A co-operative of table-grape growers needs a tracked robot with a six-axis arm that drives along the vine rows, cuts bunches and lays them in a tray. Pickers are short for six weeks each year, and a dropped or bruised bunch cannot be sold. The co-operative's own automation team will build the machines for its members and keep them running. It must be able to open and repair every joint of the arm itself during harvest.

The robot works outdoors and in greenhouses, in dust, dew, rain and mud. It shares the rows with people, so a stop button at either end must halt tracks and arm, on a slope too. Members already own other tools for the ISO 9409-1-50-4-M6 flange, and these must fit. The work includes changing the energy store by hand.

This is a premium product: lost harvest days cost more than parts. The team runs a small sheet-metal and machine shop with two fitters. It has no press tools and cannot justify them.

| Target | Value |
|---|---|
| Volume | 20 a year |
| Vehicle without arm | at most 850 wide, 1,400 mm long |
| Mass | at most 350 kg |
| Mean ground pressure | at most 20 kPa |
| Stems to reach | 1.2 to 1.8 m high, out to 1.0 m from the vehicle's centreline |
| Load at the flange, besides the picking tool | 7.5 kg |
| Green stem to cut | up to 15 mm, within 2 s |
| Bunch to hold after the cut | up to 1 kg |
| Tray load | 20 N |
| Work between charges | 4 h at 600 W mean |
| Travel | 0.6 m/s; 10° slope |
| Heaviest hand lift in daily service | 20 kg |

**Design reasoning**

## What the vineyard asks

Three cases size the machine:

- **Arm stretched level with 7.5 kg.** The load alone gives 7.5 × 9.81 × 1.274 m = 94 N m at the shoulder. With the arm and tool I estimate 269 N m, and 119 N m at the elbow. Cocking the wrist can lengthen the lever to 1.33 m, which adds about 7 N m to each: 276 and 126.
- **Half the machine on one wheel tread.** My mass budget is 270 kg, but the pieces add up nearer 315 kg, so I size with 315. Half of that is 1,545 N.
- **A 15 mm green stem.** I take 530 N at 34 mm from the blade's pivot, which is 18 N m.

## Choices that shape the layout

| Question | Chosen | Alternative, and why it loses |
|---|---|---|
| Arm | Built from three joint sizes | A bought, closed arm: the team could not repair its joints |
| Shoulder reducer | Size 32, mean limit 281 N m | Size 25: 140 N m against 276 |
| Track width | 160 mm | 120 mm: 3,090 N / (2 × 0.12 × 0.618 m) = 20.8 kPa, over the limit |
| Wheels | Sprung pairs | Fixed axles: one stone can lift a whole side onto a single wheel |
| Battery | Two packs of 18.7 kg | One of 37 kg: too heavy to lift |
| Blade drive | Crank and link | Motor on the blade's pivot: 10 N m against 18 |

Batteries lie low in a hull between the tracks. The cabinet stands on the deck, but the arm stands on its own steel pedestal, so its moments bypass the 1.5 mm roof.

## Tracks that stand still while the arm works

Each side has four twin road wheels on two pairs of bell cranks, with a spring between each pair. The spring is 97 mm free and fitted at 80. At about 30 N/mm it pushes with 500 N, so an arm leaves its stop pin only above 500 × 65 / 78 = 420 N at the wheel. Standing evenly, each wheel carries 386 N and the vehicle rests on its pins. Over a stone a wheel rises about 21 mm.

The arms turn on replaceable sleeves and bronze bushes between lip seals, because mud will wear them.

Each track motor gives 90 N m rated. At the 95.5 mm pitch radius that is 942 N. A 10° slope needs 540 N, plus about 310 for rolling, from both tracks together. A turn on the spot at a friction of 0.7 needs about 580 N from each.

## Torque along the arm

| Joint | Needed, steady | Motor × 100 × 0.65 | Reducer, mean / peak | Brake × 100 |
|---|---|---|---|---|
| J2 shoulder | 276 N m | 312 | 281 / 433 | 420 |
| J3 elbow | 126 | 130 | 140 / 204 | 190 |
| J4 wrist | about 22 | 32 | 39 / 54 | 60 |

J1 turns about the vertical and takes the shoulder's unit. J5 and J6 take J4's. Crossed roller bearings in the reducers carry the tilting moments.

Two checks on the arm's structure leave a margin. Twelve M4 screws at 72 mm radius share 433 N m in a large seam, 500 N each, or 1,000 on the worst when it bends the seam; class 8.8 shears at about 4,000. The 90 mm upper tube sees 21 MPa at its bored ends and about 63 beside its dowel holes, where 6061-T6 endures about 95.

Every joint opens from its cap. Board and encoder reader lift out, but the encoder's rings must be freed before the brake and the bearing come out. Glue would hold them for good, so a retaining compound made for later dismantling takes its place. Links come apart at radial screws under a stretched rubber band, whose lip seals the seam.

## Cutting without dropping

A worm gear motor turns an 11 mm crank, and a link pulls a 30 mm lever on the moving blade. In mid-cut this gives 10 × 2.7 = 27 N m. I allow 5 for friction and jaws, which leaves 22 for the stem's 18. The crank's 113° take 1.6 s at 72°/s.

Sprung shoes below the blades grip the stem in the same stroke. On a thin 4 mm stem they press with 27 N. At a friction of 0.4 two shoes hold 22 N, against 10 N for a 1 kg bunch.

## Twenty a year, without press tools

| Pieces | Material | Process, and what it asks |
|---|---|---|
| Hull, deck | S235, 4 and 3 mm | Laser, press brake, welding: flat pieces and straight bends |
| Cabinet | DC01, 1.5 mm | The same; corners ground flush |
| Swing arms, wheel brackets | S235, 20 mm | Laser; hub seats bored afterwards |
| Pivot stubs; wheel hubs, axles | S355; C45 | Turned |
| Pivot sleeves | 420 stainless | Turned, hardened, ground |
| Wheels | 6061 | Turned; larger ones hollowed on the mill |
| Joint housings, forearm bend | A356 | Sand cast, 4 to 4.5 mm housing walls; seats milled, holes jig drilled |
| Link tubes and their turned ends | 6061 | Drawn tube, bored at both ends; bonded, clocked by dowels |
| Joint caps | PA12 | Printed from powder: no tool |
| Seam bands | EPDM | Simple two-plate mould |
| Blades | 420 stainless | Laser, edges hardened and ground |
| Tray | PETG | Vacuum formed over one raised tool |

Die casting would not repay its tools at 20 to 60 housings of a size a year.

Bought in are the tracks, gear motors, reducers, frameless motors, brakes, encoders, batteries, switchgear, computer, camera and lidar.

## Power, stops and cables

Two 48 V, 40 Ah packs feed everything through one breaker. Stop buttons front and rear open both channels of a safety relay. It drops the contactors, the arm's safe line and the track drivers' torque and brake supply, so spring brakes close even on a slope.

Power and control leads run inside the arm. The camera and tool cables run outside in loops. Their 400 mm of slack covers the 310 mm that the wrists wind up, but it limits the base to one turn and each wrist joint to ±120°, by software only.

## Building and servicing it

Weld and coat the hull, fit running gear and tracks, then deck, pedestal and electronics. A bead of flange sealant goes round each track gearbox's face, outside its screws. Non-setting jointing compound goes on the faces of the idlers' tension bars, on their bolts' threads and under the jack nuts. It stays soft, so the idler still slides to tighten the track. Lower the finished cabinet over pedestal and electronics and screw it down through the door openings. The arm goes on joint by joint, then the tool. Each battery lifts through a deck hatch and out of a side door that hangs on four pins and magnets. At the 177 Wh a litre of a 30 Ah pack, 40 Ah fill 10.9 litres, so I give each pack 220 × 190 × 260 mm; its maker must confirm that size. With its handle it stands 295 mm high, and the doorway is 308. The 13 mm between them leave no room for a hand over the handle, so the pack's outer end must rest on the sill while one hand goes under each end; to be tested with a pack of full weight.

## Check against the brief

| Target | Verdict |
|---|---|
| 20 a year, no press tools | Press tools: none needed. 20 a year: not shown, as the two fitters' hours for each machine have to be worked out; not costed |
| Width, length | Met: 740 over the tracks, 1,270 over the deck |
| Mass | Met on paper: about 315 kg; to be weighed |
| Ground pressure | Met: 3,090 N / (2 × 0.16 × 0.618) = 16 kPa |
| Stem reach | Met: at 1.8 m, the worst height, the blade's pivot reaches 0.81 + 0.10 + 0.28 = 1.19 m. Below about 1.3 m the tray must pass beside the cabinet, so low stems close to it are to be tested |
| 7.5 kg at the flange | Not shown: on an estimated mass, with the load at the flange face, about 2% is left at the shoulder and 3% at the elbow in the worst wrist pose. Centred 4 / (7.5 × 9.81) = 0.05 m further out, the load uses up the elbow's. The arm must be weighed, then lightened or given a stronger elbow motor; to be tested |
| 15 mm stem in 2 s | Met by calculation; force to be tested on green wood |
| 1 kg bunch | Met by calculation; grip on wet stems to be tested |
| Tray, 20 N | Met: about 8 N m at its arm's root, with the tray's weight, is 11 MPa. The two sides of the 6 mm rim see more: 25 N × 150 mm / (2 × 21 mm³) = about 90 MPa, where 304 yields at 210 |
| Bunches laid down unbruised | Missed for short ones, which drop into the tray; see the last weak spot |
| 4 h at 600 W | Met on paper: 3,840 Wh × 0.85 / 600 = 5.4 h with new packs, and 3,840 × 0.85 × 0.8 / 600 = 4.4 h at 80% health, where packs of 30 Ah would give 3.3; to be tested |
| 0.6 m/s, 10° | Met: 0.75 m/s and 1,885 N; stability with the arm out to be tested |
| 20 kg lift | Not shown: reckoned from a 30 Ah pack of 14 kg, each weighs 14 × 40 / 30 = 18.7 kg, only 1.3 under the limit; to be confirmed by its maker and weighed, and the change of grip in the doorway to be tested |
| ISO flange | Met: four M6 on a 50 mm circle, a 63 mm register and a 31.5 mm recess. The 6 mm locating pin is pressed into the picking tool's hanger and slides into the flange, so it leaves with that tool. Fixed in the flange, it would bar every tool without a hole for it |
| Stops at both ends | Met in the circuit. On the slope each track's brake must hold 540 / 2 × 0.0955 = 26 N m at the sprocket, a torque still to be specified; stopping distance to be tested |
| Rain, dust, mud | Deck, cabinet and arm joints are sealed. The hull would let water in at the track motors and the idler slots, so sealant closes both; the tension bars overlap the slots by at least 4.5 mm at every setting. The picking tool's depth camera has open vents and needs a sealed housing, which isn't in the model yet; the tool's motor, sensor and interface box need rain ratings. To be tested |
| Repairable joints | Boards and readers: met. Brakes, bearings, motors and reducers: to be tested, as the encoder's rings must be freed first, and whether they come off whole from their retaining compound is not yet known |

The weak spots are these:

- The shoulder reducer's life rating is 178 N m and the elbow's 87. Full stretch exceeds both, so long hours must be worked with the arm folded. Their life at the season's loads has to be worked out, and larger reducers fitted if it falls short.
- A 7.5 kg load out over the tray would overload the wrist. Whether the co-operative needs one there is still to be asked; if so, shoulder, elbow and wrist all need stronger joints.
- With the arm stretched sideways, wheels on that side carry about 500 N and their springs start to yield. The camera must correct for it.
- The jaws hold the stem about 410 mm above the tray's floor, so a short bunch drops when they open. Bruising is to be tested. The tray must stay low for the approach and, once the cut bunch is clear of the vine, rise until the bunch rests in it, before the jaws open. The 5 N m left at the shoulder bear only 5 / (9.81 × 1.33 m) = 0.4 kg of lift, so the rest of the tool must lose whatever the lift weighs beyond that; whether it can has to be worked out.

The model that follows doesn't yet have the rising tray or the camera's sealed housing. Both hold up its release, as they concern things you asked for.

design.py (build123d, millimetres) builds the pieces and their assembly, and ends with product, the parts list, where each made piece names the folder of its shop programs. Its other words: bodies: what moves as one, the first standing still; joins: how the copies of a body hold; joints: a tree, each at 0 in the pose drawn; stops: copies that meet at the end of a range; loops: pins that close a linkage; couples: gears, screws, belts and cables; rolls: how it runs on the floor; springs: their two ends; cables: drawn only; order: each copy with the way it comes from, and how far; show: about six seconds of the product at work; along: threaded on before the wire is fixed; carries: the load of its use; yearly: how many are made in a year; spec: the ratings, loads, sizes and flows of such a product; drives: what moves each axis; tools: tool points with their payload. Part 1 of 5:

FILE: design.py
"""Tracked table-grape picking robot: chassis, cabinet, six-axis arm and picking tool."""

import math
from collections import defaultdict
from types import SimpleNamespace as Sizes

from build123d import *


UP = (Align.CENTER, Align.CENTER, Align.MIN)
DOWN = (Align.CENTER, Align.CENTER, Align.MAX)
PITCH = {3: 0.5, 4: 0.7, 5: 0.8, 6: 1.0, 8: 1.25, 10: 1.5}
CORE = {3: 2.5, 4: 3.3, 5: 4.2, 6: 5, 8: 6.8, 10: 8.5}
CLEAR = {3: 3.4, 4: 4.5, 5: 5.5, 6: 6.6, 8: 9, 10: 11}
SUNK_HEAD = {3: 6.72, 4: 8.96}  # ISO 10642
CLINCH = {5: (6.4, 8.7, 2), 6: (8.7, 11, 4)}  # self-clinching nuts: hole, body, height
SHOULDER_SCREWS = {5: (4, 8, 3, 2, 9, 4, 2.5), 8: (6, 11, 4.6, 2.6, 13, 5.5, 4)}  # thread and its length, neck and its length, head and its height, key
FOAM_T, FOAM_GAP = 3, 2  # foam seals, free and squeezed
SINK = 0.3  # a sunk head lies this far under a round face
LEAD = 0.5  # lead-in chamfers

# ---------------------------------------------------------------- running gear (y, z)
TRACK_X, TRACK_W, BELT_T, LUG_H, LINKS = 290, 160, 12, 12, 42
WINDOW_W, WINDOW_L, GUIDE_W, GUIDE_H = 24, 34, 10, 16  # inside of the track
ROAD_D, IDLER_D, CARRIER_D = 140, 180, 100
ROAD_Z = LUG_H + BELT_T + ROAD_D / 2
SPROCKET_AT, IDLER_AT, CARRIER_AT = (-470, 215), (471, 155), (-60, 238)
TEETH, SPROCKET_R, TOOTH_R, ROOT_W, TIP_W = 10, 89.5, 104, 22, 8
DRIVE_SHAFT, KEY_W, KEY_H, KEY_L, KEY_TOP = 30, 8, 7, 50, 18.3  # DIN 6885 key 8 x 7: 40 MPa on its flank at 90 N m
DRIVE_HUB, WELD_PLAY = (50, 54), 0.3  # the sprocket's hub; a welded piece is this much under its laser-cut hole
PLATE_T, DISC_GAP, DISC_W, DISC_HUB, DISC_DISH = 20, 50, 30, 21, 18
DISC_POCKET, DISC_RIM = (52, 17), 20  # the larger discs are hollowed from the inner face: least diameter and depth
AXLE_D, AXLE_HEAD, WHEEL_BOSS, WASHER_T, WHEEL_BEARING = 15, 24, 31, 4, (15, 35, 11)  # 6202, sealed
HUB_D, HUB_COLLAR, HUB_L = 42, 46, 48  # bearings 37 apart: 1545 N on one tread puts 2.4 kN on the nearer, of 3.7 rated
BOGIE_Y, PIVOT_GAP, PIVOT_EYE = (-215, 197), 25, 24  # the arms of a pair pivot each side of BOGIE_Y
ARM_REACH, ARM_DROP, LEG_X, LEG_W, SPRING_UP = 78, 48, 15, 18, 65
PIVOT_Z = ROAD_Z + ARM_DROP
STOP_D, STOP_DROP, STOP_T, STOP_EYE, TOE_R = 20, 28, 10, 19, 6  # each arm's toe rebounds against a pin on the hull
NOSE = (-9.5, 30, 12)  # the bump stop
SPRING_D, SPRING_WIRE, SPRING_COILS, SPRING_FREE, TAB_W, TAB_L = 36, 5, 7, 97, 14, 12
SPRING_L = 2 * (PIVOT_GAP + LEG_X)
STUB_D, STUB_PILOT, STUB_STEP, STUB_SPIGOT, END_WASHER = 28, 16, 26, 20, (38, 10.5, 4)
# An arm's boss turns on two bushes, between lip seals, on a hard sleeve that the end screw clamps: 3 MPa on the bushes in a skid turn, 7 with 1545 N on one tread
PIVOT_BOSS, PIVOT_BUSH, PIVOT_SEAL, SEAL_SEAT = (38, 60), (25, 30, 20), (25, 32, 4), 4.5
THRUST_T, END_PLAY, COLLAR_T = 1.5, 0.5, 4  # only turned lengths and the two thrust washers set the end play
PIVOT_PAD = (100, 70, 12)  # leads the moments of a pair of stubs into the bulkhead
CARRIER_STUBS, IDLER_BOLTS, IDLER_SLIDE = ((-9, 140), (10, 200)), ((320, 208), (370, 208)), 10
IDLER_BLOCK, BAR, BAR_Y, JACK_L = (80, 30), 20, (285, 435), 130  # tensioner; its bar covers the slots in the wall at every setting

# ---------------------------------------------------------------- hull and deck
HULL_W, HULL_T, HULL_FLOOR, HULL_Y = 370, 4, 96, (-540, 520)
DECK_W, DECK_L, DECK_T, DECK_TOP = 700, 1270, 3, 390
DECK_SEAL_T, DECK_GAP, DECK_SEAL_W, PACKER_W = 4, 2.5, 16, 15  # a foam seal runs round the hull's rim; packers on the rails set its squeeze
DECK_UNDER, HULL_IN = DECK_TOP - DECK_T, HULL_W / 2 - HULL_T
HULL_TOP = DECK_UNDER - DECK_GAP
DRAIN_D, DRAINS, LIMBER = 12.5, ((0, -380), (0, 480), (-152, -9), (152, -9)), 20  # one-way valves in the floor of each bay; the bulkheads' corners are cut away
RAIL, RAIL_T, RAIL_X, RAIL_L = 30, 2.5, 155, 1190
DECK_SCREWS, FOOT_SCREWS = (-500, -250, 490), (55, 225, 395)
HATCH_W, HATCHES = 258, ((-530, -240), (-207, 189))  # the track motors and the batteries lift out through these
RIB, RAIL_BUSH = (30, 316, 8), 14  # ribs inside the walls take the pull of the tracks; threaded bushes in the rails
GEARBOX, GEAR_NOSE, GEAR_PCD = 110, 70, 100
RESISTOR_BOLTS = ((-25, 245), (25, 245))
BATTERY = Sizes(size=(220, 190, 260), at=(0, 0), holes=(240, 140), screw=6)  # each of two packs
BATTERY_Y, BATTERY_GRIP, STUD_HOLE = (-105.5, 87.5), (130, 35), 8.5
CONTROLLER = Sizes(size=(220, 190, 120), at=(0, 330), holes=(180, 204), screw=5)  # under the pedestal

# ---------------------------------------------------------------- cabinet
CAB_W, CAB_L, ROOF, SHEET, SETBACK, SKIRT, CAB_FLANGE = 640, 1150, 845, 1.5, 110, 55, 32
SLOPE = math.degrees(math.atan2(SETBACK, ROOF - DECK_TOP - SKIRT))
END_FLANGE, FOOT_SEAL_T, FOOT_GAP = 18, 2.5, 1.6  # the cabinet stands on a foam seal, with washers as spacers
CAB_FOOT = DECK_TOP + FOOT_GAP
CAB_SCREWS = [(s * (CAB_W / 2 - 20), y) for s in (-1, 1) for y in (-420, -140, 140, 420)]
DOOR, DOOR_AT, DOOR_GAP, DOOR_TOP_GAP, DOOR_LAP, DOOR_SEAL = (730, 372), (80, 628.5), 2, 5.5, 32, 5
HANDLE_Y, HANDLE_L, HANDLE_H, HANDLE_D, HANDLE_R = 190, 104, 32, 8, 14
MAGNET_Y = DOOR[1] / 2 - 18
MAGNETS, DOOR_PINS = ([(x, s * MAGNET_Y) for x in xs for s in (-1, 1)] for xs in ((-345, -115, 115, 345), (-230, 230)))
HOOK_D, HOOK_HEAD, HOOK_PILOT, KEYHOLE, HOOK_DROP = 5, 9, 3, (6.5, 12), 4.5  # the pins hang in keyholes, with 0.75 of play a side, and come free at any lift from 3 to 5.5
SCREEN_AT, SCREEN_DOOR, SCREEN_WINDOW, SCREEN_DEEP = (-38, 186), (443, 328), (400, 264), 12
MONITOR_CUT, MONITOR_HOLES, MONITOR_BOSS = (392, 256), (416, 284), 8
SCREEN_MAGNETS, FINGER_GAP = ((150, -152), (150, 152)), 45  # a finger gets under the door's free lower corner
HINGE_Y, HINGE_OUT, HINGE_UP, HINGE_HOLES = (-105, 105), 6, 8, 34
BUTTON_X, BUTTON_Y, STOP_Y, BUTTON_HOLE = 248, (207, 158), 97, 22.5
LIDAR_AT, LIDAR_HOLES, AERIAL_AT, AERIAL_HOLE = (-10, -385), 60, (92, -375), (-15, -305)
CABLE_HOLE, GROMMET_D, AERIAL_GROMMET, LIDAR_SEAL = (-10, 62), 40, 10, 0.8
ARM_CABLE_D, ARM_CABLE_Y = 9, -10
FAN_AT, VENT_AT, CHARGE_AT, KEY_AT = (150, 720), (-150, 500), (-220, 700), (-130, 700)  # rear wall
REAR_STOP_AT, RELEASE_AT, PENDANT_AT, SOCKET_HOLE = (0, 770), (-60, 700), (0, 620), 24.5  # a second stop, the brakes' release and the hand unit's socket
GRILLE, GRILLE_T, GRILLE_WINDOW, MAT_T = 150, 16, 92, 6
SHELF_SIZE, SHELF_Y, SHELF_T, SHELF_LIFT, SHELF_LIP, SHELF_HOLES = (560, 326), -388, 2.5, 20, 12, (536, 280)  # ahead of the battery hatch
COMPUTER = Sizes(size=(180, 150, 70), at=(0, -60), holes=(140, 164), screw=5)
TRACK_DRIVER = Sizes(size=(110, 150, 55), at=(185, -60), holes=(80, 164), screw=5)
MOTOR_CABLE_D, MOTOR_CABLE_AT, SHELF_GROMMET = 10, (110, 0), 20
DIN_Y, DIN_L, DIN_HOLES = 98, 500, (-242, 242)  # EN 60715 rail 35 x 7.5
RAIL_UNITS = {"Charge relay": ((-215,), (36, 86, 66)), "Charge fuse": ((-185,), (18, 80, 64)), "Control fuse": ((-164,), (18, 80, 64)), "Main breaker": ((-125,), (54, 84, 76)),
              "Contactor": ((-73, -25), (45, 86, 92)), "Safety relay": ((23,), (45, 100, 114)), "Converter 24 V": ((68,), (40, 124, 112)),
              "Converter 12 V": ((107,), (32, 124, 102)), "Terminal strip": ((154,), (56, 60, 48)), "Router": ((209,), (46, 100, 96))}  # places and size
ARM_AT = (0, 225)
PEDESTAL, PEDESTAL_T, LEG, LEG_T, LEG_Y, FOOT = (360, 270), 11, 40, 3, 105, (50, 380, 8)  # the plate is faced from 12 after welding
PEDESTAL_WAIST, PEDESTAL_EYE = (236, 140), 116
BASE_RING, RING_GROOVE = (140, 3), (4, 2.3)  # an O-ring under the arm's base, squeezed 23%, shuts off the eye
PEDESTAL_TOP = ROOF - SHEET - FOAM_GAP

# ---------------------------------------------------------------- arm
UPPER_ARM, FOREARM, UPPER_D, UPPER_T, FORE_D, FORE_T = 612, 565, 90, 4, 80, 3
POSE = Sizes(j1=-52.5, j2=-19.7, j3=-57, j4=107.3, j5=37.5)
ELBOW_RANGE, BASE_RANGE, WRIST_RANGE = 165, [-60, 300], [-120, 120]  # the bare joints turn 360 each way; base and wrists are held to what the tool's two outside cables allow, from this pose
BASE_H, BASE_D, BASE_FOOT, BASE_PCD, BASE_REGISTER = 36, 200, 10, 178, 192  # the foot presses a foam seal on the roof
PLUG_FLAT, PLUG_Z, PLUG_NOTCH, PLUG_THREAD = 76, -21.5, (30, 21, 6), (16, 1.5)  # the arm's connector, in a notch of the base
BEND_OUT, BEND_DROP, BEND_STRAIGHT, LAP = 70, 62, 14, 32
LAP_STOCK, LAP_PLAY = 0.3, 0.05  # the link tubes are bored for their spigots
PIN_D, PIN_L, PIN_OUT, PIN_DEEP, PIN_DOWN = 3, 6, 2.5, 3.8, 3  # dowels clock each seam, motor cup and link tube
PIN_TIGHT, PIN_SLIP, PIN_FREE, PIN_SLOT = PIN_D - 0.02, PIN_D + 0.03, PIN_D + 0.1, (PIN_D + 0.05, PIN_DOWN + PIN_D / 2 + 0.1)
FLANGE_L = 33  # ISO 9409-1-50-4-M6
ISO_PCD, ISO_REGISTER, ISO_RECESS, ISO_DEPTH, ISO_THREAD = 50, 63, 31.5, 6.2, 9
SEAM, CAP_SLANT, CUP_FLANGE, SPIGOT_PLAY, BAND_GRIP = 0.5, 4, 3, 0.06, 1.2
LIP_ROOT, LIP_PRESS = 1.1, 0.4  # each band's greased lip seals its seam
GASKET_T, GASKET_GAP, CAP_FOOT = 1.5, 1, 5.8  # the cap's foam seal, free and squeezed
BOARD_T, BOARD_PCD, BOARD_BORE, STANDOFF, POST_D = 1.6, 50, 12, 12, 6  # the encoder's posts carry the board
READER_R, READER_Z, RING_GAP, READER_PLUG, SHAFT_END = 22.5, (5, 6.5), 0.7, (-9, 15.5), 1.5  # the encoder, over the brake's top
# Plugs on a board: the middle of the mouth, its height, and the angle at which the lead leaves (None: upward). Each bus has one toward the tube and one toward the neck
BIG_BOARD = Sizes(d=90, notch=13, power=((-25, -0.5, 17, None), (20, -2.5, 17, None)), control=((-1, 9.2, 1.2, -90), (29.5, 11.5, 1.2, 0)),
                  brake=(33, -12, 1.2, 0), phases=(0, -19.2, 20, None), pegs=((-10.87, 3.175), (10.87, 3.175)))
SMALL_BOARD = Sizes(d=62, notch=8, power=((-12.5, -1.5, 3.5, 0), (19, -4.2, 3.5, 0)), control=((-1.6, 9.2, 1.2, -90), (20.5, 7.4, 1.2, 0)),
                    brake=(-25.3, -2.5, 1.2, -90), phases=(0, -20.2, 3.5, 90), pegs=())
LEAD_WINDOW, LEAD_WINDOW_X, LEAD_HOLE = (17, 24, 5), 31.5, 5.5  # the window passes a large motor's plug, the hole a small one's ferrules
HEAT_R, HEAT_ARC, HEAT_T, GAP_PAD_T = (28.5, 41.5), (26, 320), 10, 2.5  # the heat bridge under a large board's transistors, shunts and cans


def joint_sizes(shell, gear, motor, shaft, brake, board):
    """One size of joint. z runs from the seam at its output to its cap, and its neck points along x. The inside is."""
    j = Sizes(**shell, gear=Sizes(**gear), motor=Sizes(**motor), shaft=Sizes(**shaft), brake=Sizes(**brake), board=board)
    j.neck_d = j.d - 2
    j.seat_z = j.out_z + j.gear.out
    j.input_z = j.out_z - 1 + j.gear.length
    j.stack_z = j.input_z + 4
    j.hub_z = j.input_z + j.motor.stack + 6
    j.cup_floor = j.stack_z + j.motor.stack + j.motor.ends + 2
    j.cup_top = j.cup_floor + j.shaft.bearing[2] + 1
    j.brake_top = j.cup_top + j.brake.h
    j.board_z = j.brake_top + STANDOFF
    j.rim_z = j.length - j.cap_h - GASKET_GAP
    j.cap_pcd = j.d - 13
    return j


BIG_SHAFT = dict(bearing=(25, 37, 7), bore=19, flats=22.6, tube=16, tube_t=1.5, steady=(20, 27, 4))  # 6805 on the shaft, 6704 round the tube
BIG_BRAKE = dict(d=80, h=20, pcd=72, disc=60)
LARGE = joint_sizes(
    dict(d=156, wall=4.5, neck_z=94, neck_x=89, length=194, cap_h=17, spigot=144, spigot_l=12, band=10.5, radial=(12, 4, 10), out_z=-6, cup_d=120, ring=14),
    dict(d=147, flange=11, pcd=132, m=5, body=115, depth=32.5, out=25, length=65.5, bore=36, shaft=44, out_d=97, out_pcd=72, out_m=5, in_d=54, in_pcd=45, in_m=4),
    dict(d=100, stack=35, ends=6, gap_d=75, bore=62, rim=2.5, leads=5.5), BIG_SHAFT, BIG_BRAKE, BIG_BOARD)
MEDIUM = joint_sizes(
    dict(d=122, wall=4.5, neck_z=76, neck_x=72, length=164, cap_h=15, spigot=110, spigot_l=12, band=10.5, radial=(8, 4, 10), out_z=-5, cup_d=94, ring=11),
    dict(d=115, flange=9, pcd=102, m=4, body=90, depth=27.5, out=21, length=55.5, bore=29, shaft=35, out_d=76, out_pcd=57, out_m=4, in_d=42, in_pcd=35.5, in_m=3),
    dict(d=85, stack=20, ends=5.5, gap_d=63, bore=51, rim=2.2, leads=4.5), BIG_SHAFT, BIG_BRAKE, BIG_BOARD)
SMALL = joint_sizes(
    dict(d=90, wall=4, neck_z=64, neck_x=57, length=124, cap_h=11, spigot=79, spigot_l=10, band=8.5, radial=(6, 3, 8), out_z=-4, cup_d=68, ring=9),
    dict(d=84, flange=7, pcd=74, m=3, body=64, depth=28.5, out=20, length=56.5, bore=19, shaft=24, out_d=54, out_pcd=40, out_m=3, in_d=32, in_pcd=25.5, in_m=3),
    dict(d=60, stack=10, ends=4.5, gap_d=43, bore=33, rim=1.8, leads=2.8),
    dict(bearing=(17, 26, 5), bore=13, flats=15.2, tube=12, tube_t=1, steady=(15, 21, 4)), dict(d=58, h=14, pcd=50, disc=40), SMALL_BOARD)  # 6803 and 6702
SHOULDER_BELL, ELBOW_BELL, WRIST_BELL = 66, 36, 18
UPPER_TIE, FORE_TIES, USB_D, TOOL_CABLE_D, USB_X, TOOL_CABLE_X = 392, (128, 420), 5, 7, -3, 4
UPPER_TUBE_L = UPPER_ARM - LARGE.neck_x - MEDIUM.neck_x - SHOULDER_BELL - ELBOW_BELL
FORE_TUBE_L = FOREARM - BEND_OUT - SMALL.neck_x - WRIST_BELL

# ---------------------------------------------------------------- picking tool (x to the side, y up, z ahead of the flange)
HANGER_T, TOOL_T, TOOL_BEND, TOOL_W, TOOL_R, TOOL_EYE, WING_Y = 5, 3, 4, 132, 46, 38, (10, 58)
WIDE_PCD = 63  # the shield's slots also reach the next larger flange circle
SHIELD_SCREWS, WING_HOLES = [(x, 44) for x in (-42, -30, 30, 42)], [(y, 26) for y in (22, 38, 54)]
BRIDGE_Y, BRIDGE_T, BRIDGE_Z, TAB_SCREWS = 82, 3, (105, 150), (53, (114, 141))
BEAM_T, BLADE_PIVOT, CRANK_AT, CAMERA_AT, CAMERA_BLOCK = 6, 285, -142, (-105, 137), (22, 30, 8)
WORM_BOX, WORM_HOLES, WORM_END, WORM_OUT, WORM_SQUARE, WORM_MOTOR_L, CRANK_BUSH = (64, 44, 38), (54, 36), 20, 15, 8, 66, (10, 14, 8)
BLADE_T, BLADE_OPEN, BLADE_SHUT, LEVER, LEVER_ANGLE, BEVEL, EDGE_X = 3, 34, -2, 30, -106, 30, 14
CRANK_R, CRANK_T, CRANK_HUB, LINK_L, LINK_T, LINK_W = 11, 5, 9.5, 145, 3, 16  # 2.7 to 1 in mid-cut: 10 N m give 27, of which friction and the jaws take 5
LINK_EYE, LINK_SEAT, SEAT_L = 9, 7, 2.2  # the link's bushes are pressed into crank and blade
PIVOT_SHOULDER, DISC_SET = 12, 0.8  # the lock nut draws the disc spring to this height: 330 N on the blades
BLADE_SCREWS, BLADE_W, JAW, JAW_HOLES = (-24, -40), 30, (38, 12, 20), 24
STEM_STOP, JAW_TURN, SHOE_GAP = 19.5, -BLADE_SHUT / 2, 0.3  # the beam's nose stops a stem between the shoes, which stand parallel when the blades are shut
SHOE, SHOE_TRAVEL, SHOE_TEETH = (JAW[0], 18, 10), 8, (8, 2, 0.8)  # a toothed shoe slides on two shoulder screws in each jaw: grooves, their pitch and depth
GUIDE_D, GUIDE_PITCH, GUIDE_DROP, JAW_THREAD = 5, 26, 4.5, 8
JAW_SPRING = Sizes(d=13, wire=1.3, coils=4.5, free=25, seats=(9, 2))  # 27 N on a stem of 4 and 46 on one of 15: at a friction of 0.4 the least holds 22 N, twice a bunch of 1 kg
JAW_AT = (STEM_STOP + 0.5 + JAW[0] / 2, SHOE_GAP / 2 + SHOE[2] + SHOE_TRAVEL + JAW[1] / 2)
POST, POST_X, POST_Y, TRAY_ARM_L = 20, 25, (-305, -50), 110
HANGER_SCREWS, SENSOR_SCREWS, SENSOR_Y, BRACKET_SCREWS = (-62, -92), (-203, -185), -222, (85, 112)
GUSSET_SCREWS = ((15, -245), (15, -275), (45, -295), (90, -295))
SENSOR_AT, BOX_AT, APRON = (-25, 82), (28, 68), (121, 54)
APRON_PLATE, APRON_Y, APRON_EYE, POST_TIE_Y = (52, 18, 2), SENSOR_Y - 44, 9, -118
RIM, RIM_D, RIM_R, RIM_Z, TRAY_T, TRAY_SCREWS = 300, 6, 20, 315, 1.5, (-25, 65)
TRAY_BOWL = ((-50, -135, 30, 120), (0, -143, 140, 143))  # z, from x, to x, half width
TRAY_LIP = ((0, -178, 155, 155), (27, -183, 190, 165))


# ================================================================ features
def polar(r, angle):
    return r * math.cos(math.radians(angle)), r * math.sin(math.radians(angle))


def ring(pcd, count, start=0, z=0):
    return [(*polar(pcd / 2, start + 360 * k / count), z) for k in range(count)]


def grid(dx, dy, at=(0, 0), z=0):
    return [(at[0] + i * dx / 2, at[1] + k * dy / 2, z) for i in (-1, 1) for k in (-1, 1)]


def turn(angle):
    return Rot(0, 0, angle)


FLIP = Rot(180, 0, 0)


def hole(d, depth):
    Cylinder(d / 2, depth, align=DOWN, mode=Mode.SUBTRACT)


def tapped(m, depth):
    """A blind thread, with its core hole three pitches deeper."""
    hole(m, depth)
    hole(CORE[m], depth + 3 * PITCH[m])


def sunk(m, depth, under=0):
    r, mouth = CLEAR[m] / 2, SUNK_HEAD[m] / 2 + under
    add(turn(45) * spun([(0, -depth), (r, -depth), (r, r - mouth), (mouth + 1, 1), (0, 1)]), mode=Mode.SUBTRACT)


def pin_seat():
    """A blind reamed hole that grips a dowel."""
    hole(PIN_TIGHT, PIN_DEEP)
    hole(PIN_D - 0.2, PIN_DEEP + 0.5)


def outline(points):
    """A face through points (x, y); a third number is the radius of an arc to that point, positive if it turns right."""
    edges = [RadiusArc(a[:2], b[:2], b[2], mode=Mode.PRIVATE).edge() if len(b) > 2 else Edge.make_line(a[:2], b) for a, b in zip(points, [*points[1:], points[0]])]
    return Face(Wire(edges))


def normals(discs):
    """For discs (x, y, r) in anticlockwise order: the outward direction of the tangent from each to the next."""
    pairs = zip(discs, [*discs[1:], discs[0]])
    return [math.degrees(math.atan2(b[1] - a[1], b[0] - a[0]) - math.acos((a[2] - b[2]) / math.dist(a[:2], b[:2]))) for a, b in pairs]


def web(*discs):
    """The face that a band round the discs encloses."""
    ways, edges = normals(discs), []
    on = lambda disc, angle: Vector(disc[:2]) + Vector(polar(disc[2], angle))
    for k, disc in enumerate(discs):
        start, sweep = ways[k - 1], (ways[k] - ways[k - 1]) % 360
        edges.append(Edge.make_three_point_arc(*(on(disc, start + f * sweep) for f in (0, 0.5, 1))))
        edges.append(Edge.make_line(on(disc, ways[k]), on(discs[(k + 1) % len(discs)], ways[k])))
    return Face(Wire(edges))


def folded(points, t, r):
    """The section of a sheet of thickness t whose outer face runs through the points, with inside bend radius r; the metal lies to the left."""
    ways = [(Vector(b) - Vector(a)).normalized() for a, b in zip(points, points[1:])]
    lefts = [Vector(-w.Y, w.X) for w in ways]
    turns_left = [left.dot(onward) > 0 for left, onward in zip(lefts, ways[1:])]
    with BuildSketch(mode=Mode.PRIVATE) as section:
        with BuildLine():
            FilletPolyline(*points, radius=[r + t if left else r for left in turns_left])
            inner = [Vector(p) + (a + b) * (t / (1 + a.dot(b))) for p, a, b in zip(points, [lefts[0], *lefts], [*lefts, lefts[-1]])]
            FilletPolyline(*inner, radius=[r if left else r + t for left in turns_left])
            Line(points[0], inner[0])
            Line(points[-1], inner[-1])
        make_face()
    return section.sketch.face()


def spun(section):
    """Revolves a section (r, z) about z."""
    with BuildPart(mode=Mode.PRIVATE) as piece:
        revolve(Plane.XZ * outline(section), Axis.Z)
    return piece.part


def sleeve(outer, inner, z0, z1):
    return spun([(inner / 2, z0), (outer / 2, z0), (outer / 2, z1), (inner / 2, z1)])


def plate(size, t, r, holes=(), at=(0, 0)):
    """A flat piece with round corners; holes are (diameter, places)."""
    with BuildPart(mode=Mode.PRIVATE) as piece:
        with BuildSketch():
            with Locations(at):
                RectangleRounded(*size, r)
            for d, places in holes:
                with Locations(*[p[:2] for p in places]):
                    Circle(d / 2, mode=Mode.SUBTRACT)
        extrude(amount=t)
    return piece.part


def unit_holes(unit, side=1):
    return grid(*unit.holes, (side * unit.at[0], unit.at[1]))


# ================================================================ standard parts
def make_cap_screw(m, length):
    """ISO 4762."""
    head, key = {3: (5.5, 2.5), 4: (7, 3), 5: (8.5, 4), 6: (10, 5), 8: (13, 6), 10: (16, 8)}[m]
    with BuildPart() as screw:
        Cylinder(head / 2, m, align=UP)
        Cylinder(m / 2, length, align=DOWN)
        with BuildSketch(Plane.XY.offset(m)):
            RegularPolygon(key / 2, 6, major_radius=False)
        extrude(amount=-0.55 * m, mode=Mode.SUBTRACT)
    return screw.part


def make_button_screw(m, length):
    """ISO 7380."""
    head, key, h = {3: 5.7, 4: 7.6, 5: 9.5, 6: 10.5, 8: 14}[m], {3: 2, 4: 2.5, 5: 3, 6: 4, 8: 5}[m], 0.55 * m
    with BuildPart() as screw:
        add(spun([(0, -length), (m / 2, -length), (m / 2, 0), (head / 2, 0), (head / 2, 0.15 * h), (0.42 * m, h, -0.6 * head), (0, h)]))
        with BuildSketch(Plane.XY.offset(h)):
            RegularPolygon(key / 2, 6, major_radius=False)
        extrude(amount=-0.6 * h, mode=Mode.SUBTRACT)
    return screw.part


def make_sunk_screw(m, length):
    """ISO 10642."""
    r = SUNK_HEAD[m] / 2
    with BuildPart() as screw:
        add(spun([(0, -length), (m / 2, -length), (m / 2, m / 2 - r), (r, 0), (0, 0)]))
        with BuildSketch():
            RegularPolygon({3: 1, 4: 1.25}[m], 6, major_radius=False)
        extrude(amount=-0.4 * m, mode=Mode.SUBTRACT)
    return screw.part


def make_shoulder_screw(d, length):
    """ISO 7379; the shoulder ends on z = 0."""
    m, tail, neck, neck_l, head, h, key = SHOULDER_SCREWS[d]
    r = d / 2 - 0.015
    with BuildPart() as screw:
        add(spun([(0, -tail), (m / 2, -tail), (m / 2, -neck_l), (neck / 2, -neck_l), (neck / 2, 0), (r, 0), (r, length), (head / 2, length), (head / 2, length + h), (0, length + h)]))
        with BuildSketch(Plane.XY.offset(length + h)):
            RegularPolygon(key / 2, 6, major_radius=False)
        extrude(amount=-0.6 * h, mode=Mode.SUBTRACT)
    return screw.part


def make_set_screw():
    with BuildPart() as screw:
        Cylinder(1.5, 5, align=DOWN)
        with BuildSketch():
            RegularPolygon(0.75, 6, major_radius=False)
        extrude(amount=-2, mode=Mode.SUBTRACT)
    return screw.part


def make_nut(m, flats, h, collar=0):
    """A hexagon nut; a lock nut (ISO 10511) has a collar for its nylon ring."""
    with BuildPart() as nut:
        with BuildSketch():
            RegularPolygon(flats / 2, 6, major_radius=False)
        extrude(amount=h)
        if collar:
            Cylinder(0.45 * flats, h + collar, align=UP)
        Hole(m / 2)
    return nut.part


def make_clinch_nut(m):
    shank, body, h = CLINCH[m]
    return spun([(m / 2, -0.9), (shank / 2, -0.9), (shank / 2, 0), (body / 2, 0), (body / 2, h), (m / 2, h)])


def make_disc_spring():
    """DIN 2093 B 16, unloaded."""
    return spun([(8, 0), (8, 0.6), (4.1, 1.05), (4.1, 0.45)])


def make_clinch_stud():
    """Heavy self-clinching stud M6 x 20: its head lies under z = 0, and its ribbed neck bites into the sheet."""
    return spun([(0, -1.3), (4.7, -1.3), (4.7, 0), (3.05, 0), (3.05, 3), (3, 3.5), (3, 20), (0, 20)])


def make_dowel(d, length):
    return spun([(0, 0), (0.4 * d, 0), (d / 2, 0.1 * d), (d / 2, length - 0.1 * d), (0.4 * d, length), (0, length)])


def make_round(d, z0, z1):
    """Magnets, shafts and threaded rod."""
    return spun([(0, z0), (d / 2, z0), (d / 2, z1), (0, z1)])


def make_bearing_ring(size, outer):
    bore, d, w = size
    race = bore + 0.32 * (d - bore)
    return sleeve(d, race + 0.1, 0, w) if outer else sleeve(race, bore, 0, w)


def make_slot_nut():
    """For a slot of 6; the profile's face is z = 0."""
    with BuildPart() as nut:
        half = [(2.9, -5.4), (5, -3.3), (5, -1.8), (2.9, -1.8), (2.9, -0.8)]
        extrude(Plane.XZ * outline([*half, *[(-x, z) for x, z in half[::-1]]]), amount=6, both=True)
        hole(4, 6)
    return nut.part


def make_grommet(d, t, *leads):
    """In a sheet of thickness t, closed round its cables, each given as (x, y, diameter)."""
    r, lip = d / 2, 1 + d / 20
    with BuildPart() as grommet:
        add(spun([(0, -t - 2), (r, -t - 2), (r + lip, -t), (r, -t), (r, 0), (r + lip + 1.5, 0), (r + lip, 2.5), (0, 2.5)]))
        for x, y, lead in leads:
            with Locations((x, y)):
                Hole(lead / 2)
    return grommet.part


def make_sintered_bush(bore, d, length, edge):
    with BuildPart() as bush:
        Cylinder(d / 2, length, align=UP)
        Hole(bore / 2)
        chamfer(bush.edges().filter_by(GeomType.CIRCLE), edge)
    return bush.part


def make_lip_seal(bore, d, w):
    """Without a spring; its lip faces +z, where the dirt is, and is drawn 0.2 into the shaft."""
    r, h = bore / 2, d / 2
    return spun([(r + 1, 0), (h, 0), (h, w), (h - 1.2, w), (h - 1.2, 1.2), (r + 1.5, 1.2), (r + 0.5, w - 0.5), (r - 0.2, w - 1)])


def make_o_ring(bore, cord):
    with BuildPart() as o_ring:
        Torus((bore + cord) / 2, cord / 2)
    return o_ring.part


def make_drain_valve():
    """A rubber duckbill, shut, buttoned into the floor from below; the floor's top is z = 0."""
    r, root = DRAIN_D / 2, -HULL_T - 2
    with BuildPart() as valve:
        add(spun([(0, root), (r + 3, root), (r + 3, -HULL_T), (r, -HULL_T), (r, 0), (r + 1.2, 0), (r, 1), (0, 1)]))
        extrude(Plane.XZ * outline([(-4, root), (-0.8, root - 9), (0.8, root - 9), (4, root)]), amount=5.5, both=True)
        with Locations((0, 0, 1)):
            hole(8, HULL_T + 2)
    return valve.part


def make_cable_tie(bundle, head):
    """Round discs (x, y, r); its head stands at x = head."""
    with BuildPart() as tie:
        extrude(web(*[(x, y, r + 1.2) for x, y, r in bundle]), amount=2.4, both=True)
        extrude(web(*bundle), amount=2.4, both=True, mode=Mode.SUBTRACT)
        with Locations((head + 3, 0, 0)):
            Box(5, 8, 7.5)
        with Locations((head + 25, 0, 0)):
            Box(40, 1.2, 4.8)
    return tie.part


def make_tube_tie(d):
    """Round a tube and the two cables that lie on it, at +y."""
    return make_cable_tie([(0, 0, d / 2), *((x, d / 2 + 3.6, 3.6) for x in (TOOL_CABLE_X, USB_X))], d / 2)


def make_post_tie():
    """Round the post and the cutter's two leads, at +y."""
    c = POST / 2 - 1
    return make_cable_tie([(-c, -c, 1), (c, -c, 1), (c, c, 1), (0, POST / 2 + 3, 3), (-c, c, 1)], POST / 2)


# ================================================================ running gear
def track_wheels(grow=0):
    first, last = BOGIE_Y[0] - PIVOT_GAP - ARM_REACH, BOGIE_Y[1] + PIVOT_GAP + ARM_REACH
    discs = [(*SPROCKET_AT, SPROCKET_R), (first, ROAD_Z, ROAD_D / 2), (last, ROAD_Z, ROAD_D / 2), (*IDLER_AT, IDLER_D / 2), (*CARRIER_AT, CARRIER_D / 2)]
    return [(y, z, r + grow) for y, z, r in discs]


def track_links(shift=0.0):
    """Places along the belt's pitch line, with y outward. The first lies on the sprocket, straight ahead."""
    discs, runs = track_wheels(BELT_T / 2), []
    ways = normals(discs)
    for k, (a, b) in enumerate(zip(discs, [*discs[1:], discs[0]])):
        arc = math.radians((ways[k] - ways[k - 1]) % 360) * a[2]
        runs.append((a, ways[k - 1], arc, math.sqrt(math.dist(a[:2], b[:2]) ** 2 - (a[2] - b[2]) ** 2)))
    total, first = sum(arc + line for *_, arc, line in runs), math.radians((180 - ways[-1]) % 360) * discs[0][2]
    for n in range(LINKS):
        s = (first + (n + shift) * total / LINKS) % total
        for (y, z, r), start, arc, line in runs:
            if s <= arc + line:
                yield Pos(y, z) * turn(start + math.degrees(min(s, arc) / r) - 90) * Pos(-max(s - arc, 0), r)
                break
            s -= arc + line


def make_track():
    half = TRACK_W / 2
    with BuildPart(mode=Mode.PRIVATE) as lug:
        crank = outline([(-5, 14), (15, 14), (15, 38), (7, 52), (7, half), (-13, half), (-13, 48), (-5, 34)])
        extrude(Plane.XZ * crank, amount=BELT_T / 2 + LUG_H, dir=(0, 1, 0))
    with BuildPart(mode=Mode.PRIVATE) as guide:
        horn = outline([(-12, 0), (-6, -BELT_T / 2 - GUIDE_H), (6, -BELT_T / 2 - GUIDE_H), (12, 0)])
        extrude(horn, amount=GUIDE_W / 2, both=True)
    with BuildPart() as track:
        with Locations(*track_links(0.5)):
            add(lug.part)
        with Locations(*track_links()):
            add(lug.part.mirror(Plane.XY))
        with Locations(*[p * Pos(0, 0, s * (WINDOW_W / 2 + 0.5 + GUIDE_W / 2)) for p in track_links(0.5) for s in (-1, 1)]):
            add(guide.part)
        belt = web(*track_wheels(BELT_T)) - web(*track_wheels())
        extrude(belt, amount=half, both=True)
        with Locations(*track_links()):
            Box(WINDOW_L, 2 * BELT_T, WINDOW_W, mode=Mode.SUBTRACT)
        split(bisect_by=Plane.XZ.offset(0.001), keep=Keep.BOTTOM)
    return track.part


def make_sprocket():
    with BuildPart() as sprocket:
        with BuildSketch():
            Circle(SPROCKET_R)
            with PolarLocations(0, TEETH):
                add(outline([(SPROCKET_R - 2, -ROOT_W / 2), (TOOTH_R, -TIP_W / 2), (TOOTH_R, TIP_W / 2), (SPROCKET_R - 2, ROOT_W / 2)]))
            with PolarLocations(57, 5):
                Circle(17, mode=Mode.SUBTRACT)
            Circle((DRIVE_HUB[0] + WELD_PLAY) / 2, mode=Mode.SUBTRACT)
        extrude(amount=PLATE_T / 2, both=True)
    return sprocket.part


def boss_section(d, length, bore):
    """A plain boss about its middle, with broken outer edges."""
    r, end = d / 2, length / 2
    return [(bore / 2, -end), (r - LEAD, -end), (r, LEAD - end), (r, end - LEAD), (r - LEAD, end), (bore / 2, end)]


def make_sprocket_hub():
    with BuildPart() as hub:
        add(spun(boss_section(*DRIVE_HUB, DRIVE_SHAFT)))
        Box(KEY_TOP, KEY_W, DRIVE_HUB[1], align=(Align.MIN, Align.CENTER, Align.CENTER), mode=Mode.SUBTRACT)
    return hub.part


GEAR_REACH = TRACK_X - HULL_IN  # from the gearbox's face to the middle of the sprocket
KEY_SEAT, SHAFT_SHOULDER, SHAFT_TIP = KEY_TOP - 0.3 - KEY_H, GEAR_REACH - DRIVE_HUB[1] / 2, GEAR_REACH + DRIVE_HUB[1] / 2 - 0.5


def make_track_motor():
    """Right-angle gear motor; its face lies on z = 0 and the motor points along y."""
    with BuildPart() as case:
        Box(GEARBOX, GEARBOX, GEARBOX, align=DOWN)
        fillet(case.edges().filter_by(Axis.Z), 10)
        Cylinder(GEAR_NOSE / 2, SHAFT_SHOULDER - 5, align=UP)
        with Locations(Pos(0, GEARBOX / 2, -GEARBOX / 2 - 2) * Rot(-90, 0, 0)):
            Box(100, 100, 125, align=UP)
            Cylinder(42, 170, align=UP)
        with Locations(*ring(GEAR_PCD, 4, 45)):
            hole(8, 16)
        with Locations((0, 0, GEAR_REACH)):
            hole(40.1, GEAR_REACH + 60)
    return case.part


def make_track_motor_shaft():
    with BuildPart() as shaft:
        r = DRIVE_SHAFT / 2 - 0.01
        add(spun([(0, -59.9), (20, -59.9), (20, SHAFT_SHOULDER), (r, SHAFT_SHOULDER), (r, SHAFT_TIP - 1), (r - 1, SHAFT_TIP), (0, SHAFT_TIP)]))
        with Locations((KEY_SEAT + 5, 0, GEAR_REACH)):
            Box(10, KEY_W, KEY_L, mode=Mode.SUBTRACT)
        with Locations((0, 0, SHAFT_TIP)):
            hole(10, 25)
    return shaft.part


def make_key():
    with BuildPart() as key:
        Box(KEY_H, KEY_W - 0.02, KEY_L, align=(Align.MIN, Align.CENTER, Align.CENTER))
    return key.part


def make_end_washer():
    return sleeve(*END_WASHER[:2], 0, END_WASHER[2])


DISC_OUT = DISC_GAP / 2 + DISC_W  # a wheel's outer face, from the track's middle
DISC_SEAT = DISC_OUT - DISC_DISH


def disc_section(d):
    """The inner face runs 1 from the hub's end and shields its bearing."""
    r, inner, bore = d / 2, DISC_GAP / 2, AXLE_D / 2
    return [(bore + LEAD, HUB_L / 2), (DISC_HUB / 2, HUB_L / 2), (DISC_HUB / 2, inner), (r - 3, inner), (r, inner + 3), (r, DISC_OUT - 2), (r - 2, DISC_OUT),
            (r - 10, DISC_OUT), (r - 13, DISC_OUT - 3), (0.5 * r + 2, DISC_OUT - 3), (0.5 * r - 1, DISC_OUT - 7), (19, DISC_OUT - 7), (17, DISC_SEAT), (bore, DISC_SEAT), (bore, HUB_L / 2 + LEAD)]


def make_wheel_disc(d, hollow=True):
    with BuildPart() as disc:
        add(spun(disc_section(d)))
        if hollow:
            add(sleeve(d - 2 * DISC_RIM, DISC_POCKET[0], DISC_GAP / 2, DISC_GAP / 2 + DISC_POCKET[1]), mode=Mode.SUBTRACT)
    return disc.part


AXLE_END = DISC_SEAT - 1
AXLE_SECTION = [(0, -DISC_SEAT - 5), (AXLE_HEAD / 2 - 1, -DISC_SEAT - 5), (AXLE_HEAD / 2, -DISC_SEAT - 4), (AXLE_HEAD / 2, -DISC_SEAT), (AXLE_D / 2 - 0.005, -DISC_SEAT),
                (AXLE_D / 2 - 0.005, AXLE_END - 1), (AXLE_D / 2 - 1, AXLE_END), (0, AXLE_END)]


def make_axle():
    with BuildPart() as axle:
        add(spun(AXLE_SECTION))
        with Locations((0, 0, AXLE_END)):
            tapped(8, 16)
    return axle.part


SPACER_L = HUB_L - 2 * WHEEL_BEARING[2]
SPACER_SECTION = [(7.6, -SPACER_L / 2), (DISC_HUB / 2, -SPACER_L / 2), (DISC_HUB / 2, SPACER_L / 2), (7.6, SPACER_L / 2)]


def make_bearing_spacer():
    return spun(SPACER_SECTION)


SEAT_D, SEAT_LIP = WHEEL_BEARING[1] - 0.02, WHEEL_BEARING[1] - 5  # 35 N7


def hub_section():
    """Pressed into its plate from outside, up to the collar."""
    end, fit, seat, lip = HUB_L / 2, HUB_D / 2 + 0.025, SEAT_D / 2, SEAT_LIP / 2
    bore = [(seat + LEAD, end), (seat, end - LEAD), (seat, SPACER_L / 2), (lip, SPACER_L / 2)]
    return [(fit - 0.3, -end), (fit - 0.3, -PLATE_T / 2 - 1), (fit, -PLATE_T / 2), (fit, PLATE_T / 2), (HUB_COLLAR / 2, PLATE_T / 2), (HUB_COLLAR / 2, end), *bore, *[(r, -z) for r, z in bore[::-1]]]


def make_wheel_hub():
    return spun(hub_section())


ARM_WHEEL = (ARM_REACH, -ARM_DROP)


def make_swing_arm():
    """A bell crank about its pivot: the wheel at +x, the spring's seat on the leg."""
    with BuildPart() as arm:
        with BuildSketch():
            add(web((0, 0, PIVOT_EYE), (*ARM_WHEEL, WHEEL_BOSS)))
            toe = STOP_D / 2 + TOE_R - PIVOT_GAP
            add(web((toe, 0, TOE_R), (toe, -STOP_DROP - 3, TOE_R), (8, -12, TOE_R)))
            add(web((0, 0, 14), NOSE))
            add(outline([(0, 0), (LEG_X + LEG_W + 8, -12), (LEG_X + LEG_W, 30), (LEG_X + LEG_W, SPRING_UP + 15), (LEG_X + LEG_W - 6, SPRING_UP + 21), (LEG_X, SPRING_UP + 21), (LEG_X, 40), (0, 18)]))
            with Locations((LEG_X, SPRING_UP)):
                RectangleRounded(2 * TAB_L, TAB_W, 3)
            Circle((PIVOT_BOSS[0] + WELD_PLAY) / 2, mode=Mode.SUBTRACT)
            with Locations(ARM_WHEEL):
                Circle(HUB_D / 2, mode=Mode.SUBTRACT)
        extrude(amount=PLATE_T / 2, both=True)
    return arm.part


def make_pivot_boss():
    with BuildPart() as boss:
        add(spun(boss_section(*PIVOT_BOSS, PIVOT_BUSH[1])))
        with Locations(*[flip * Pos(0, 0, PIVOT_BOSS[1] / 2) for flip in (Location(), FLIP)]):
            hole(PIVOT_SEAL[1], SEAL_SEAT)
    return boss.part


SLEEVE_L, JOURNAL = PIVOT_BOSS[1] + 2 * THRUST_T + END_PLAY, PIVOT_BUSH[0] - 0.05


def journal_section(stock=0):
    """The pivot's sleeve; its ends lead it through the seals."""
    r, bore, end, lead = JOURNAL / 2, STUB_SPIGOT / 2 - stock, SLEEVE_L / 2, 2.5 * (0.4 + stock)
    return [(bore, -end), (r - 0.4, -end), (r + stock, lead - end), (r + stock, end - lead), (r - 0.4, end), (bore, end)]


def make_pivot_sleeve():
    return spun(journal_section())


def make_thrust_washer():
    return sleeve(PIVOT_BOSS[0], PIVOT_BUSH[0] + 0.3, 0, THRUST_T)


def make_pivot_collar():
    return sleeve(PIVOT_BOSS[0], STUB_SPIGOT + 0.2, 0, COLLAR_T)


def make_spring(d, wire, length):
    return sleeve(d, d - 2 * wire, 0, length)


def bump_angle():
    """How far an arm swings before its nose meets its partner's."""
    other = (-2 * PIVOT_GAP - NOSE[0], NOSE[1])
    a, b = math.hypot(*NOSE[:2]), math.hypot(*other)
    return math.degrees(math.atan2(other[1], other[0]) - math.atan2(NOSE[1], NOSE[0]) - math.acos((a * a + b * b - 4 * NOSE[2] ** 2) / (2 * a * b)))


def stubs_from(at, stubs):
    return [(y - at[0], z - at[1]) for y, z in stubs]


def make_wheel_bracket(at, stubs, seat=None):
    """Carries a carrier roller on two stubs, or an idler on the seat of its block."""
    a, b = stubs_from(at, stubs)
    with BuildPart() as bracket:
        with BuildSketch():
            add(web((0, 0, WHEEL_BOSS), (*b, 16)))
            if seat:
                with Locations(((a[0] + b[0]) / 2, a[1])):
                    RectangleRounded(seat[0] + 5, seat[1] + 5, 5)
            else:
                add(web((*a, 16.5), (*b, 16.5)))
            with Locations(a, b):
                Circle(CLEAR[10] / 2, mode=Mode.SUBTRACT)
            Circle(HUB_D / 2, mode=Mode.SUBTRACT)
        extrude(amount=PLATE_T / 2, both=True)
    return bracket.part


STUB_L = TRACK_X - PLATE_T / 2 - HULL_W / 2
PIVOT_MIDDLE = TRACK_X - HULL_W / 2  # from the hull's wall, like the rest
PIVOT_END, STUB_SHOULDER = PIVOT_MIDDLE + SLEEVE_L / 2 - 1.25, PIVOT_MIDDLE - SLEEVE_L / 2 - COLLAR_T
STOP_SEAT = STUB_SHOULDER - STOP_T - 1  # the thickest plate stays under the shoulder
PIVOT_SECTION = [(0, 0.5 - HULL_T), (STUB_PILOT / 2 - 0.7, 0.5 - HULL_T), (STUB_PILOT / 2 - 0.2, 1 - HULL_T), (STUB_PILOT / 2 - 0.2, PIVOT_PAD[2]), (STUB_D / 2, PIVOT_PAD[2]), (STUB_D / 2, STOP_SEAT),
                 (STUB_STEP / 2, STOP_SEAT), (STUB_STEP / 2, STUB_SHOULDER), (STUB_SPIGOT / 2 - 0.03, STUB_SHOULDER), (STUB_SPIGOT / 2 - 0.03, PIVOT_END - 1), (STUB_SPIGOT / 2 - 1, PIVOT_END), (0, PIVOT_END)]
STUB_SECTION = [(0, 0), (STUB_D / 2 - LEAD, 0), (STUB_D / 2, LEAD), (STUB_D / 2, STUB_L - LEAD), (STUB_D / 2 - LEAD, STUB_L), (0, STUB_L)]


def make_pivot_stub():
    with BuildPart() as stub:
        add(spun(PIVOT_SECTION))
        with Locations((0, 0, PIVOT_END)):
            tapped(10, 20)
    return stub.part


def make_stop_plate():
    """Ties a pair of stubs together behind the arms, and carries their stop pin."""
    with BuildPart() as tie:
        with BuildSketch():
            add(web((-PIVOT_GAP, 0, STOP_EYE), (0, -STOP_DROP, STOP_EYE), (PIVOT_GAP, 0, STOP_EYE)))
            with Locations((-PIVOT_GAP, 0), (PIVOT_GAP, 0)):
                Circle((STUB_STEP + WELD_PLAY) / 2, mode=Mode.SUBTRACT)
            with Locations((0, -STOP_DROP)):
                Circle((STOP_D + WELD_PLAY) / 2, mode=Mode.SUBTRACT)
        extrude(amount=STOP_T)
    return tie.part


STOP_L = math.ceil(PIVOT_MIDDLE + PLATE_T / 2 - STOP_SEAT)  # from the back of its plate to the arms' outer faces


def make_stop_pin():
    return make_round(STOP_D, 0, STOP_L)


def make_bracket_stub():
    with BuildPart() as stub:
        add(spun(STUB_SECTION))
        with Locations(Pos(0, 0, STUB_L), FLIP):
            tapped(10, 20)
    return stub.part


def make_pivot_pad():
    return plate(PIVOT_PAD[:2], PIVOT_PAD[2], 8, [(STUB_PILOT, [(-PIVOT_GAP, 0), (PIVOT_GAP, 0)])])


IDLER_SEAT = ((IDLER_BOLTS[0][0] + IDLER_BOLTS[1][0]) / 2, IDLER_BOLTS[0][1])
BLOCK_HOLES = [(y - IDLER_SEAT[0], 0, STUB_L) for y, _ in IDLER_BOLTS]
BAR_THREADS = [Pos(BAR / 2, y, 0) * Rot(0, 90, 0) for y, _ in IDLER_BOLTS]
JACK_END, JACK_THREAD = Pos(0, BAR_Y[1], 0) * Rot(-90, 0, 0), 16


def make_idler_block():
    with BuildPart() as block:
        Box(*IDLER_BLOCK, STUB_L, align=UP)
        with Locations(*BLOCK_HOLES):
            hole(CLEAR[10], STUB_L)
    return block.part

def make_tension_bar():
    """Slides inside the wall, under its rib: the nut of the idler's two bolts."""
    with BuildPart() as bar:
        with Locations((0, sum(BAR_Y) / 2, 0)):
            Box(BAR, BAR_Y[1] - BAR_Y[0], BAR)
        with Locations(*BAR_THREADS):
            hole(10, BAR)
        with Locations(JACK_END):
            tapped(10, JACK_THREAD)
    return bar.part


# ================================================================ hull, deck and pedestal
PIVOTS = [(y + s * PIVOT_GAP, PIVOT_Z) for y in BOGIE_Y for s in (-1, 1)]
FLOOR_TOP = HULL_FLOOR + HULL_T
BATTERY_STUDS = [(x, y + at) for at in BATTERY_Y for x, y, _ in unit_holes(BATTERY)]


def make_hull_tub():
    w = HULL_W / 2
    with BuildPart() as tub:
        section = folded([(-w, HULL_TOP), (-w, HULL_FLOOR), (w, HULL_FLOOR), (w, HULL_TOP)], HULL_T, HULL_T + 1)
        extrude(Plane.XZ.offset(-HULL_Y[0]) * section, amount=HULL_Y[1] - HULL_Y[0], dir=(0, 1, 0))
        with BuildSketch(Plane.YZ):
            with Locations(*PIVOTS):
                Circle(STUB_PILOT / 2)
            with Locations(*CARRIER_STUBS):
                Circle(CLEAR[10] / 2)
            with Locations(*IDLER_BOLTS):
                SlotCenterToCenter(2 * IDLER_SLIDE, CLEAR[10])
            with Locations(SPROCKET_AT):
                Circle(GEAR_NOSE / 2 + 0.2)
                with PolarLocations(GEAR_PCD / 2, 4, 45):
                    Circle(CLEAR[8] / 2)
        extrude(amount=w, both=True, mode=Mode.SUBTRACT)
        with Locations(*[(*at, FLOOR_TOP) for at in DRAINS]):
            hole(DRAIN_D, HULL_T)
        with Locations(*[(*at, FLOOR_TOP) for at in BATTERY_STUDS]):
            hole(BATTERY.screw, HULL_T)
    return tub.part


JACK_AT = [(s * (HULL_IN - BAR / 2), IDLER_SEAT[1]) for s in (-1, 1)]


def make_hull_wall(holes=(), d=0, window=False):
    """Stands across the tub, notched for the rails. The end plates fill it; bulkheads have a window for the cables and let water past their corners."""
    w, top = HULL_IN - 0.2, HULL_TOP - 0.5 * window
    corner, arc = (LIMBER, ()) if window else (HULL_T + 1.2, (-HULL_T - 1.2,))
    with BuildPart() as wall:
        with BuildSketch():
            add(outline([(corner - w, FLOOR_TOP, *arc), (w - corner, FLOOR_TOP), (w, FLOOR_TOP + corner, *arc), (w, top), (-w, top), (-w, FLOOR_TOP + corner)]))
            with Locations((-RAIL_X, HULL_TOP), (RAIL_X, HULL_TOP)):
                Rectangle(RAIL + 0.4, 2 * RAIL, mode=Mode.SUBTRACT)
            if window:
                with Locations((0, 255)):
                    RectangleRounded(250, 190, 30, mode=Mode.SUBTRACT)
            for at in holes:
                with Locations(at):
                    Circle(d / 2, mode=Mode.SUBTRACT)
        extrude(amount=HULL_T / 2, both=True)
    return wall.part


def make_front_plate():
    return make_hull_wall(RESISTOR_BOLTS, CLEAR[8])


def make_rear_plate():
    return make_hull_wall(JACK_AT, CLEAR[10])


def make_bulkhead():
    return make_hull_wall(window=True)


def make_wall_rib():
    with BuildPart() as rib:
        Box(*RIB, align=UP)
    return rib.part


def make_square_tube(size, t, length):
    """Along y, about its middle."""
    with BuildPart(mode=Mode.PRIVATE) as tube:
        with BuildSketch(Plane.XZ):
            RectangleRounded(size, size, 1.5 * t)
            RectangleRounded(size - 2 * t, size - 2 * t, 0.5 * t, mode=Mode.SUBTRACT)
        extrude(amount=length / 2, both=True)
    return tube.part


RAIL_SCREWS = [(s * RAIL_X, y) for s in (-1, 1) for y in DECK_SCREWS + FOOT_SCREWS]
RAIL_BUSH_SECTION = [(0, -RAIL), (RAIL_BUSH / 2 - 1, -RAIL), (RAIL_BUSH / 2 - 0.05, 1 - RAIL), (RAIL_BUSH / 2 - 0.05, -1), (RAIL_BUSH / 2 - 1, 0), (0, 0)]
DECK_NUTS = {6: CAB_SCREWS + grid(*SHELF_HOLES, (0, SHELF_Y)), 5: unit_holes(CONTROLLER)}


def make_deck_rail():
    with BuildPart() as rail:
        add(make_square_tube(RAIL, RAIL_T, RAIL_L))
        with Locations(*[(0, y, RAIL / 2) for y in DECK_SCREWS + FOOT_SCREWS]):
            hole(RAIL_BUSH, RAIL)
    return rail.part


def make_rail_bush():
    with BuildPart() as bush:
        add(spun(RAIL_BUSH_SECTION))
        tapped(8, 16)
    return bush.part


HULL_MIDDLE = sum(HULL_Y) / 2
SEAL_OUTSIDE = (HULL_W - HULL_T + DECK_SEAL_W, HULL_Y[1] - HULL_Y[0] - HULL_T + DECK_SEAL_W)  # it lies on the middle of the rim
PACKER_L, END_PACKER_L = SEAL_OUTSIDE[1] - 2 * DECK_SEAL_W - 6, 45
END_PACKERS = [(s * RAIL_X, end * (RAIL_L - END_PACKER_L) / 2) for s in (-1, 1) for end in (-1, 1)]


def make_deck_seal():
    with BuildPart() as seal:
        add(plate(SEAL_OUTSIDE, DECK_SEAL_T, 6))
        add(plate([size - 2 * DECK_SEAL_W for size in SEAL_OUTSIDE], DECK_SEAL_T, 2), mode=Mode.SUBTRACT)
    return seal.part


def make_rail_packer():
    return plate((PACKER_W, PACKER_L), DECK_GAP, 2, [(CLEAR[8], [(0, y) for y in DECK_SCREWS + FOOT_SCREWS])], at=(0, HULL_MIDDLE))


def make_end_packer():
    return plate((PACKER_W, END_PACKER_L), DECK_GAP, 2)


def make_deck():
    with BuildPart() as deck:
        add(plate((DECK_W, DECK_L), DECK_T, 4, [(CLEAR[8], RAIL_SCREWS), *((CLINCH[m][0], spots) for m, spots in DECK_NUTS.items())]))
        with BuildSketch():
            for start, end in HATCHES:
                with Locations((0, (start + end) / 2)):
                    RectangleRounded(HATCH_W, end - start, 6)
        extrude(amount=DECK_T, mode=Mode.SUBTRACT)
    return deck.part


BASE_BOLTS, BASE_PINS, PIN_SEAT = ring(BASE_PCD, 4, 45), ring(BASE_PCD, 2), 7.98
ROOF_HOLE = BASE_REGISTER + 4
LEG_L = PEDESTAL_TOP - PEDESTAL_T - DECK_TOP - FOOT[2]


def make_pedestal_plate():
    with BuildPart() as top:
        add(plate(PEDESTAL, PEDESTAL_T, 10, [(8, BASE_BOLTS), (PIN_SEAT, BASE_PINS), (PEDESTAL_EYE, [(0, 0)])]))
        with BuildSketch():
            with GridLocations(PEDESTAL_WAIST[0] + PEDESTAL[0], 0, 2, 1):
                RectangleRounded(PEDESTAL[0], PEDESTAL_WAIST[1], 25)
        extrude(amount=PEDESTAL_T, mode=Mode.SUBTRACT)
        add(sleeve(sum(BASE_RING) + RING_GROOVE[0], sum(BASE_RING) - RING_GROOVE[0], PEDESTAL_T - RING_GROOVE[1], PEDESTAL_T), mode=Mode.SUBTRACT)
    return top.part


def make_roof_gasket():
    """Between pedestal and roof, right under the seal of the arm's foot."""
    return sleeve(BASE_D + 24, ROOF_HOLE, 0, FOAM_T)


def make_base_gasket():
    """Between the roof and the arm's foot; the register centres it."""
    return sleeve(BASE_D + 6, BASE_REGISTER + 0.4, 0, FOAM_T)


def make_pedestal_leg():
    return make_square_tube(LEG, LEG_T, LEG_L)


def make_pedestal_foot():
    vents = [(0, s * LEG_Y) for s in (-1, 1)]
    return plate(FOOT[:2], FOOT[2], 5, [(CLEAR[8], [(0, y - ARM_AT[1]) for y in FOOT_SCREWS] + vents)])


# ================================================================ cabinet
FRONT = Location(Plane((0, -CAB_L / 2, DECK_TOP + SKIRT), (1, 0, 0), (0, -math.cos(math.radians(SLOPE)), math.sin(math.radians(SLOPE)))))  # the sloping face
FRONT_L = math.hypot(SETBACK, ROOF - DECK_TOP - SKIRT) - 0.5
CAB_R = 1.5  # inside bend radius


def door_opening():
    """About the door's middle, with room above to lift it off."""
    with BuildSketch(mode=Mode.PRIVATE) as opening:
        with Locations((0, (DOOR_TOP_GAP - DOOR_GAP) / 2)):
            RectangleRounded(DOOR[0] + 2 * DOOR_GAP, DOOR[1] + DOOR_GAP + DOOR_TOP_GAP, 5 + DOOR_GAP)
    return opening.sketch
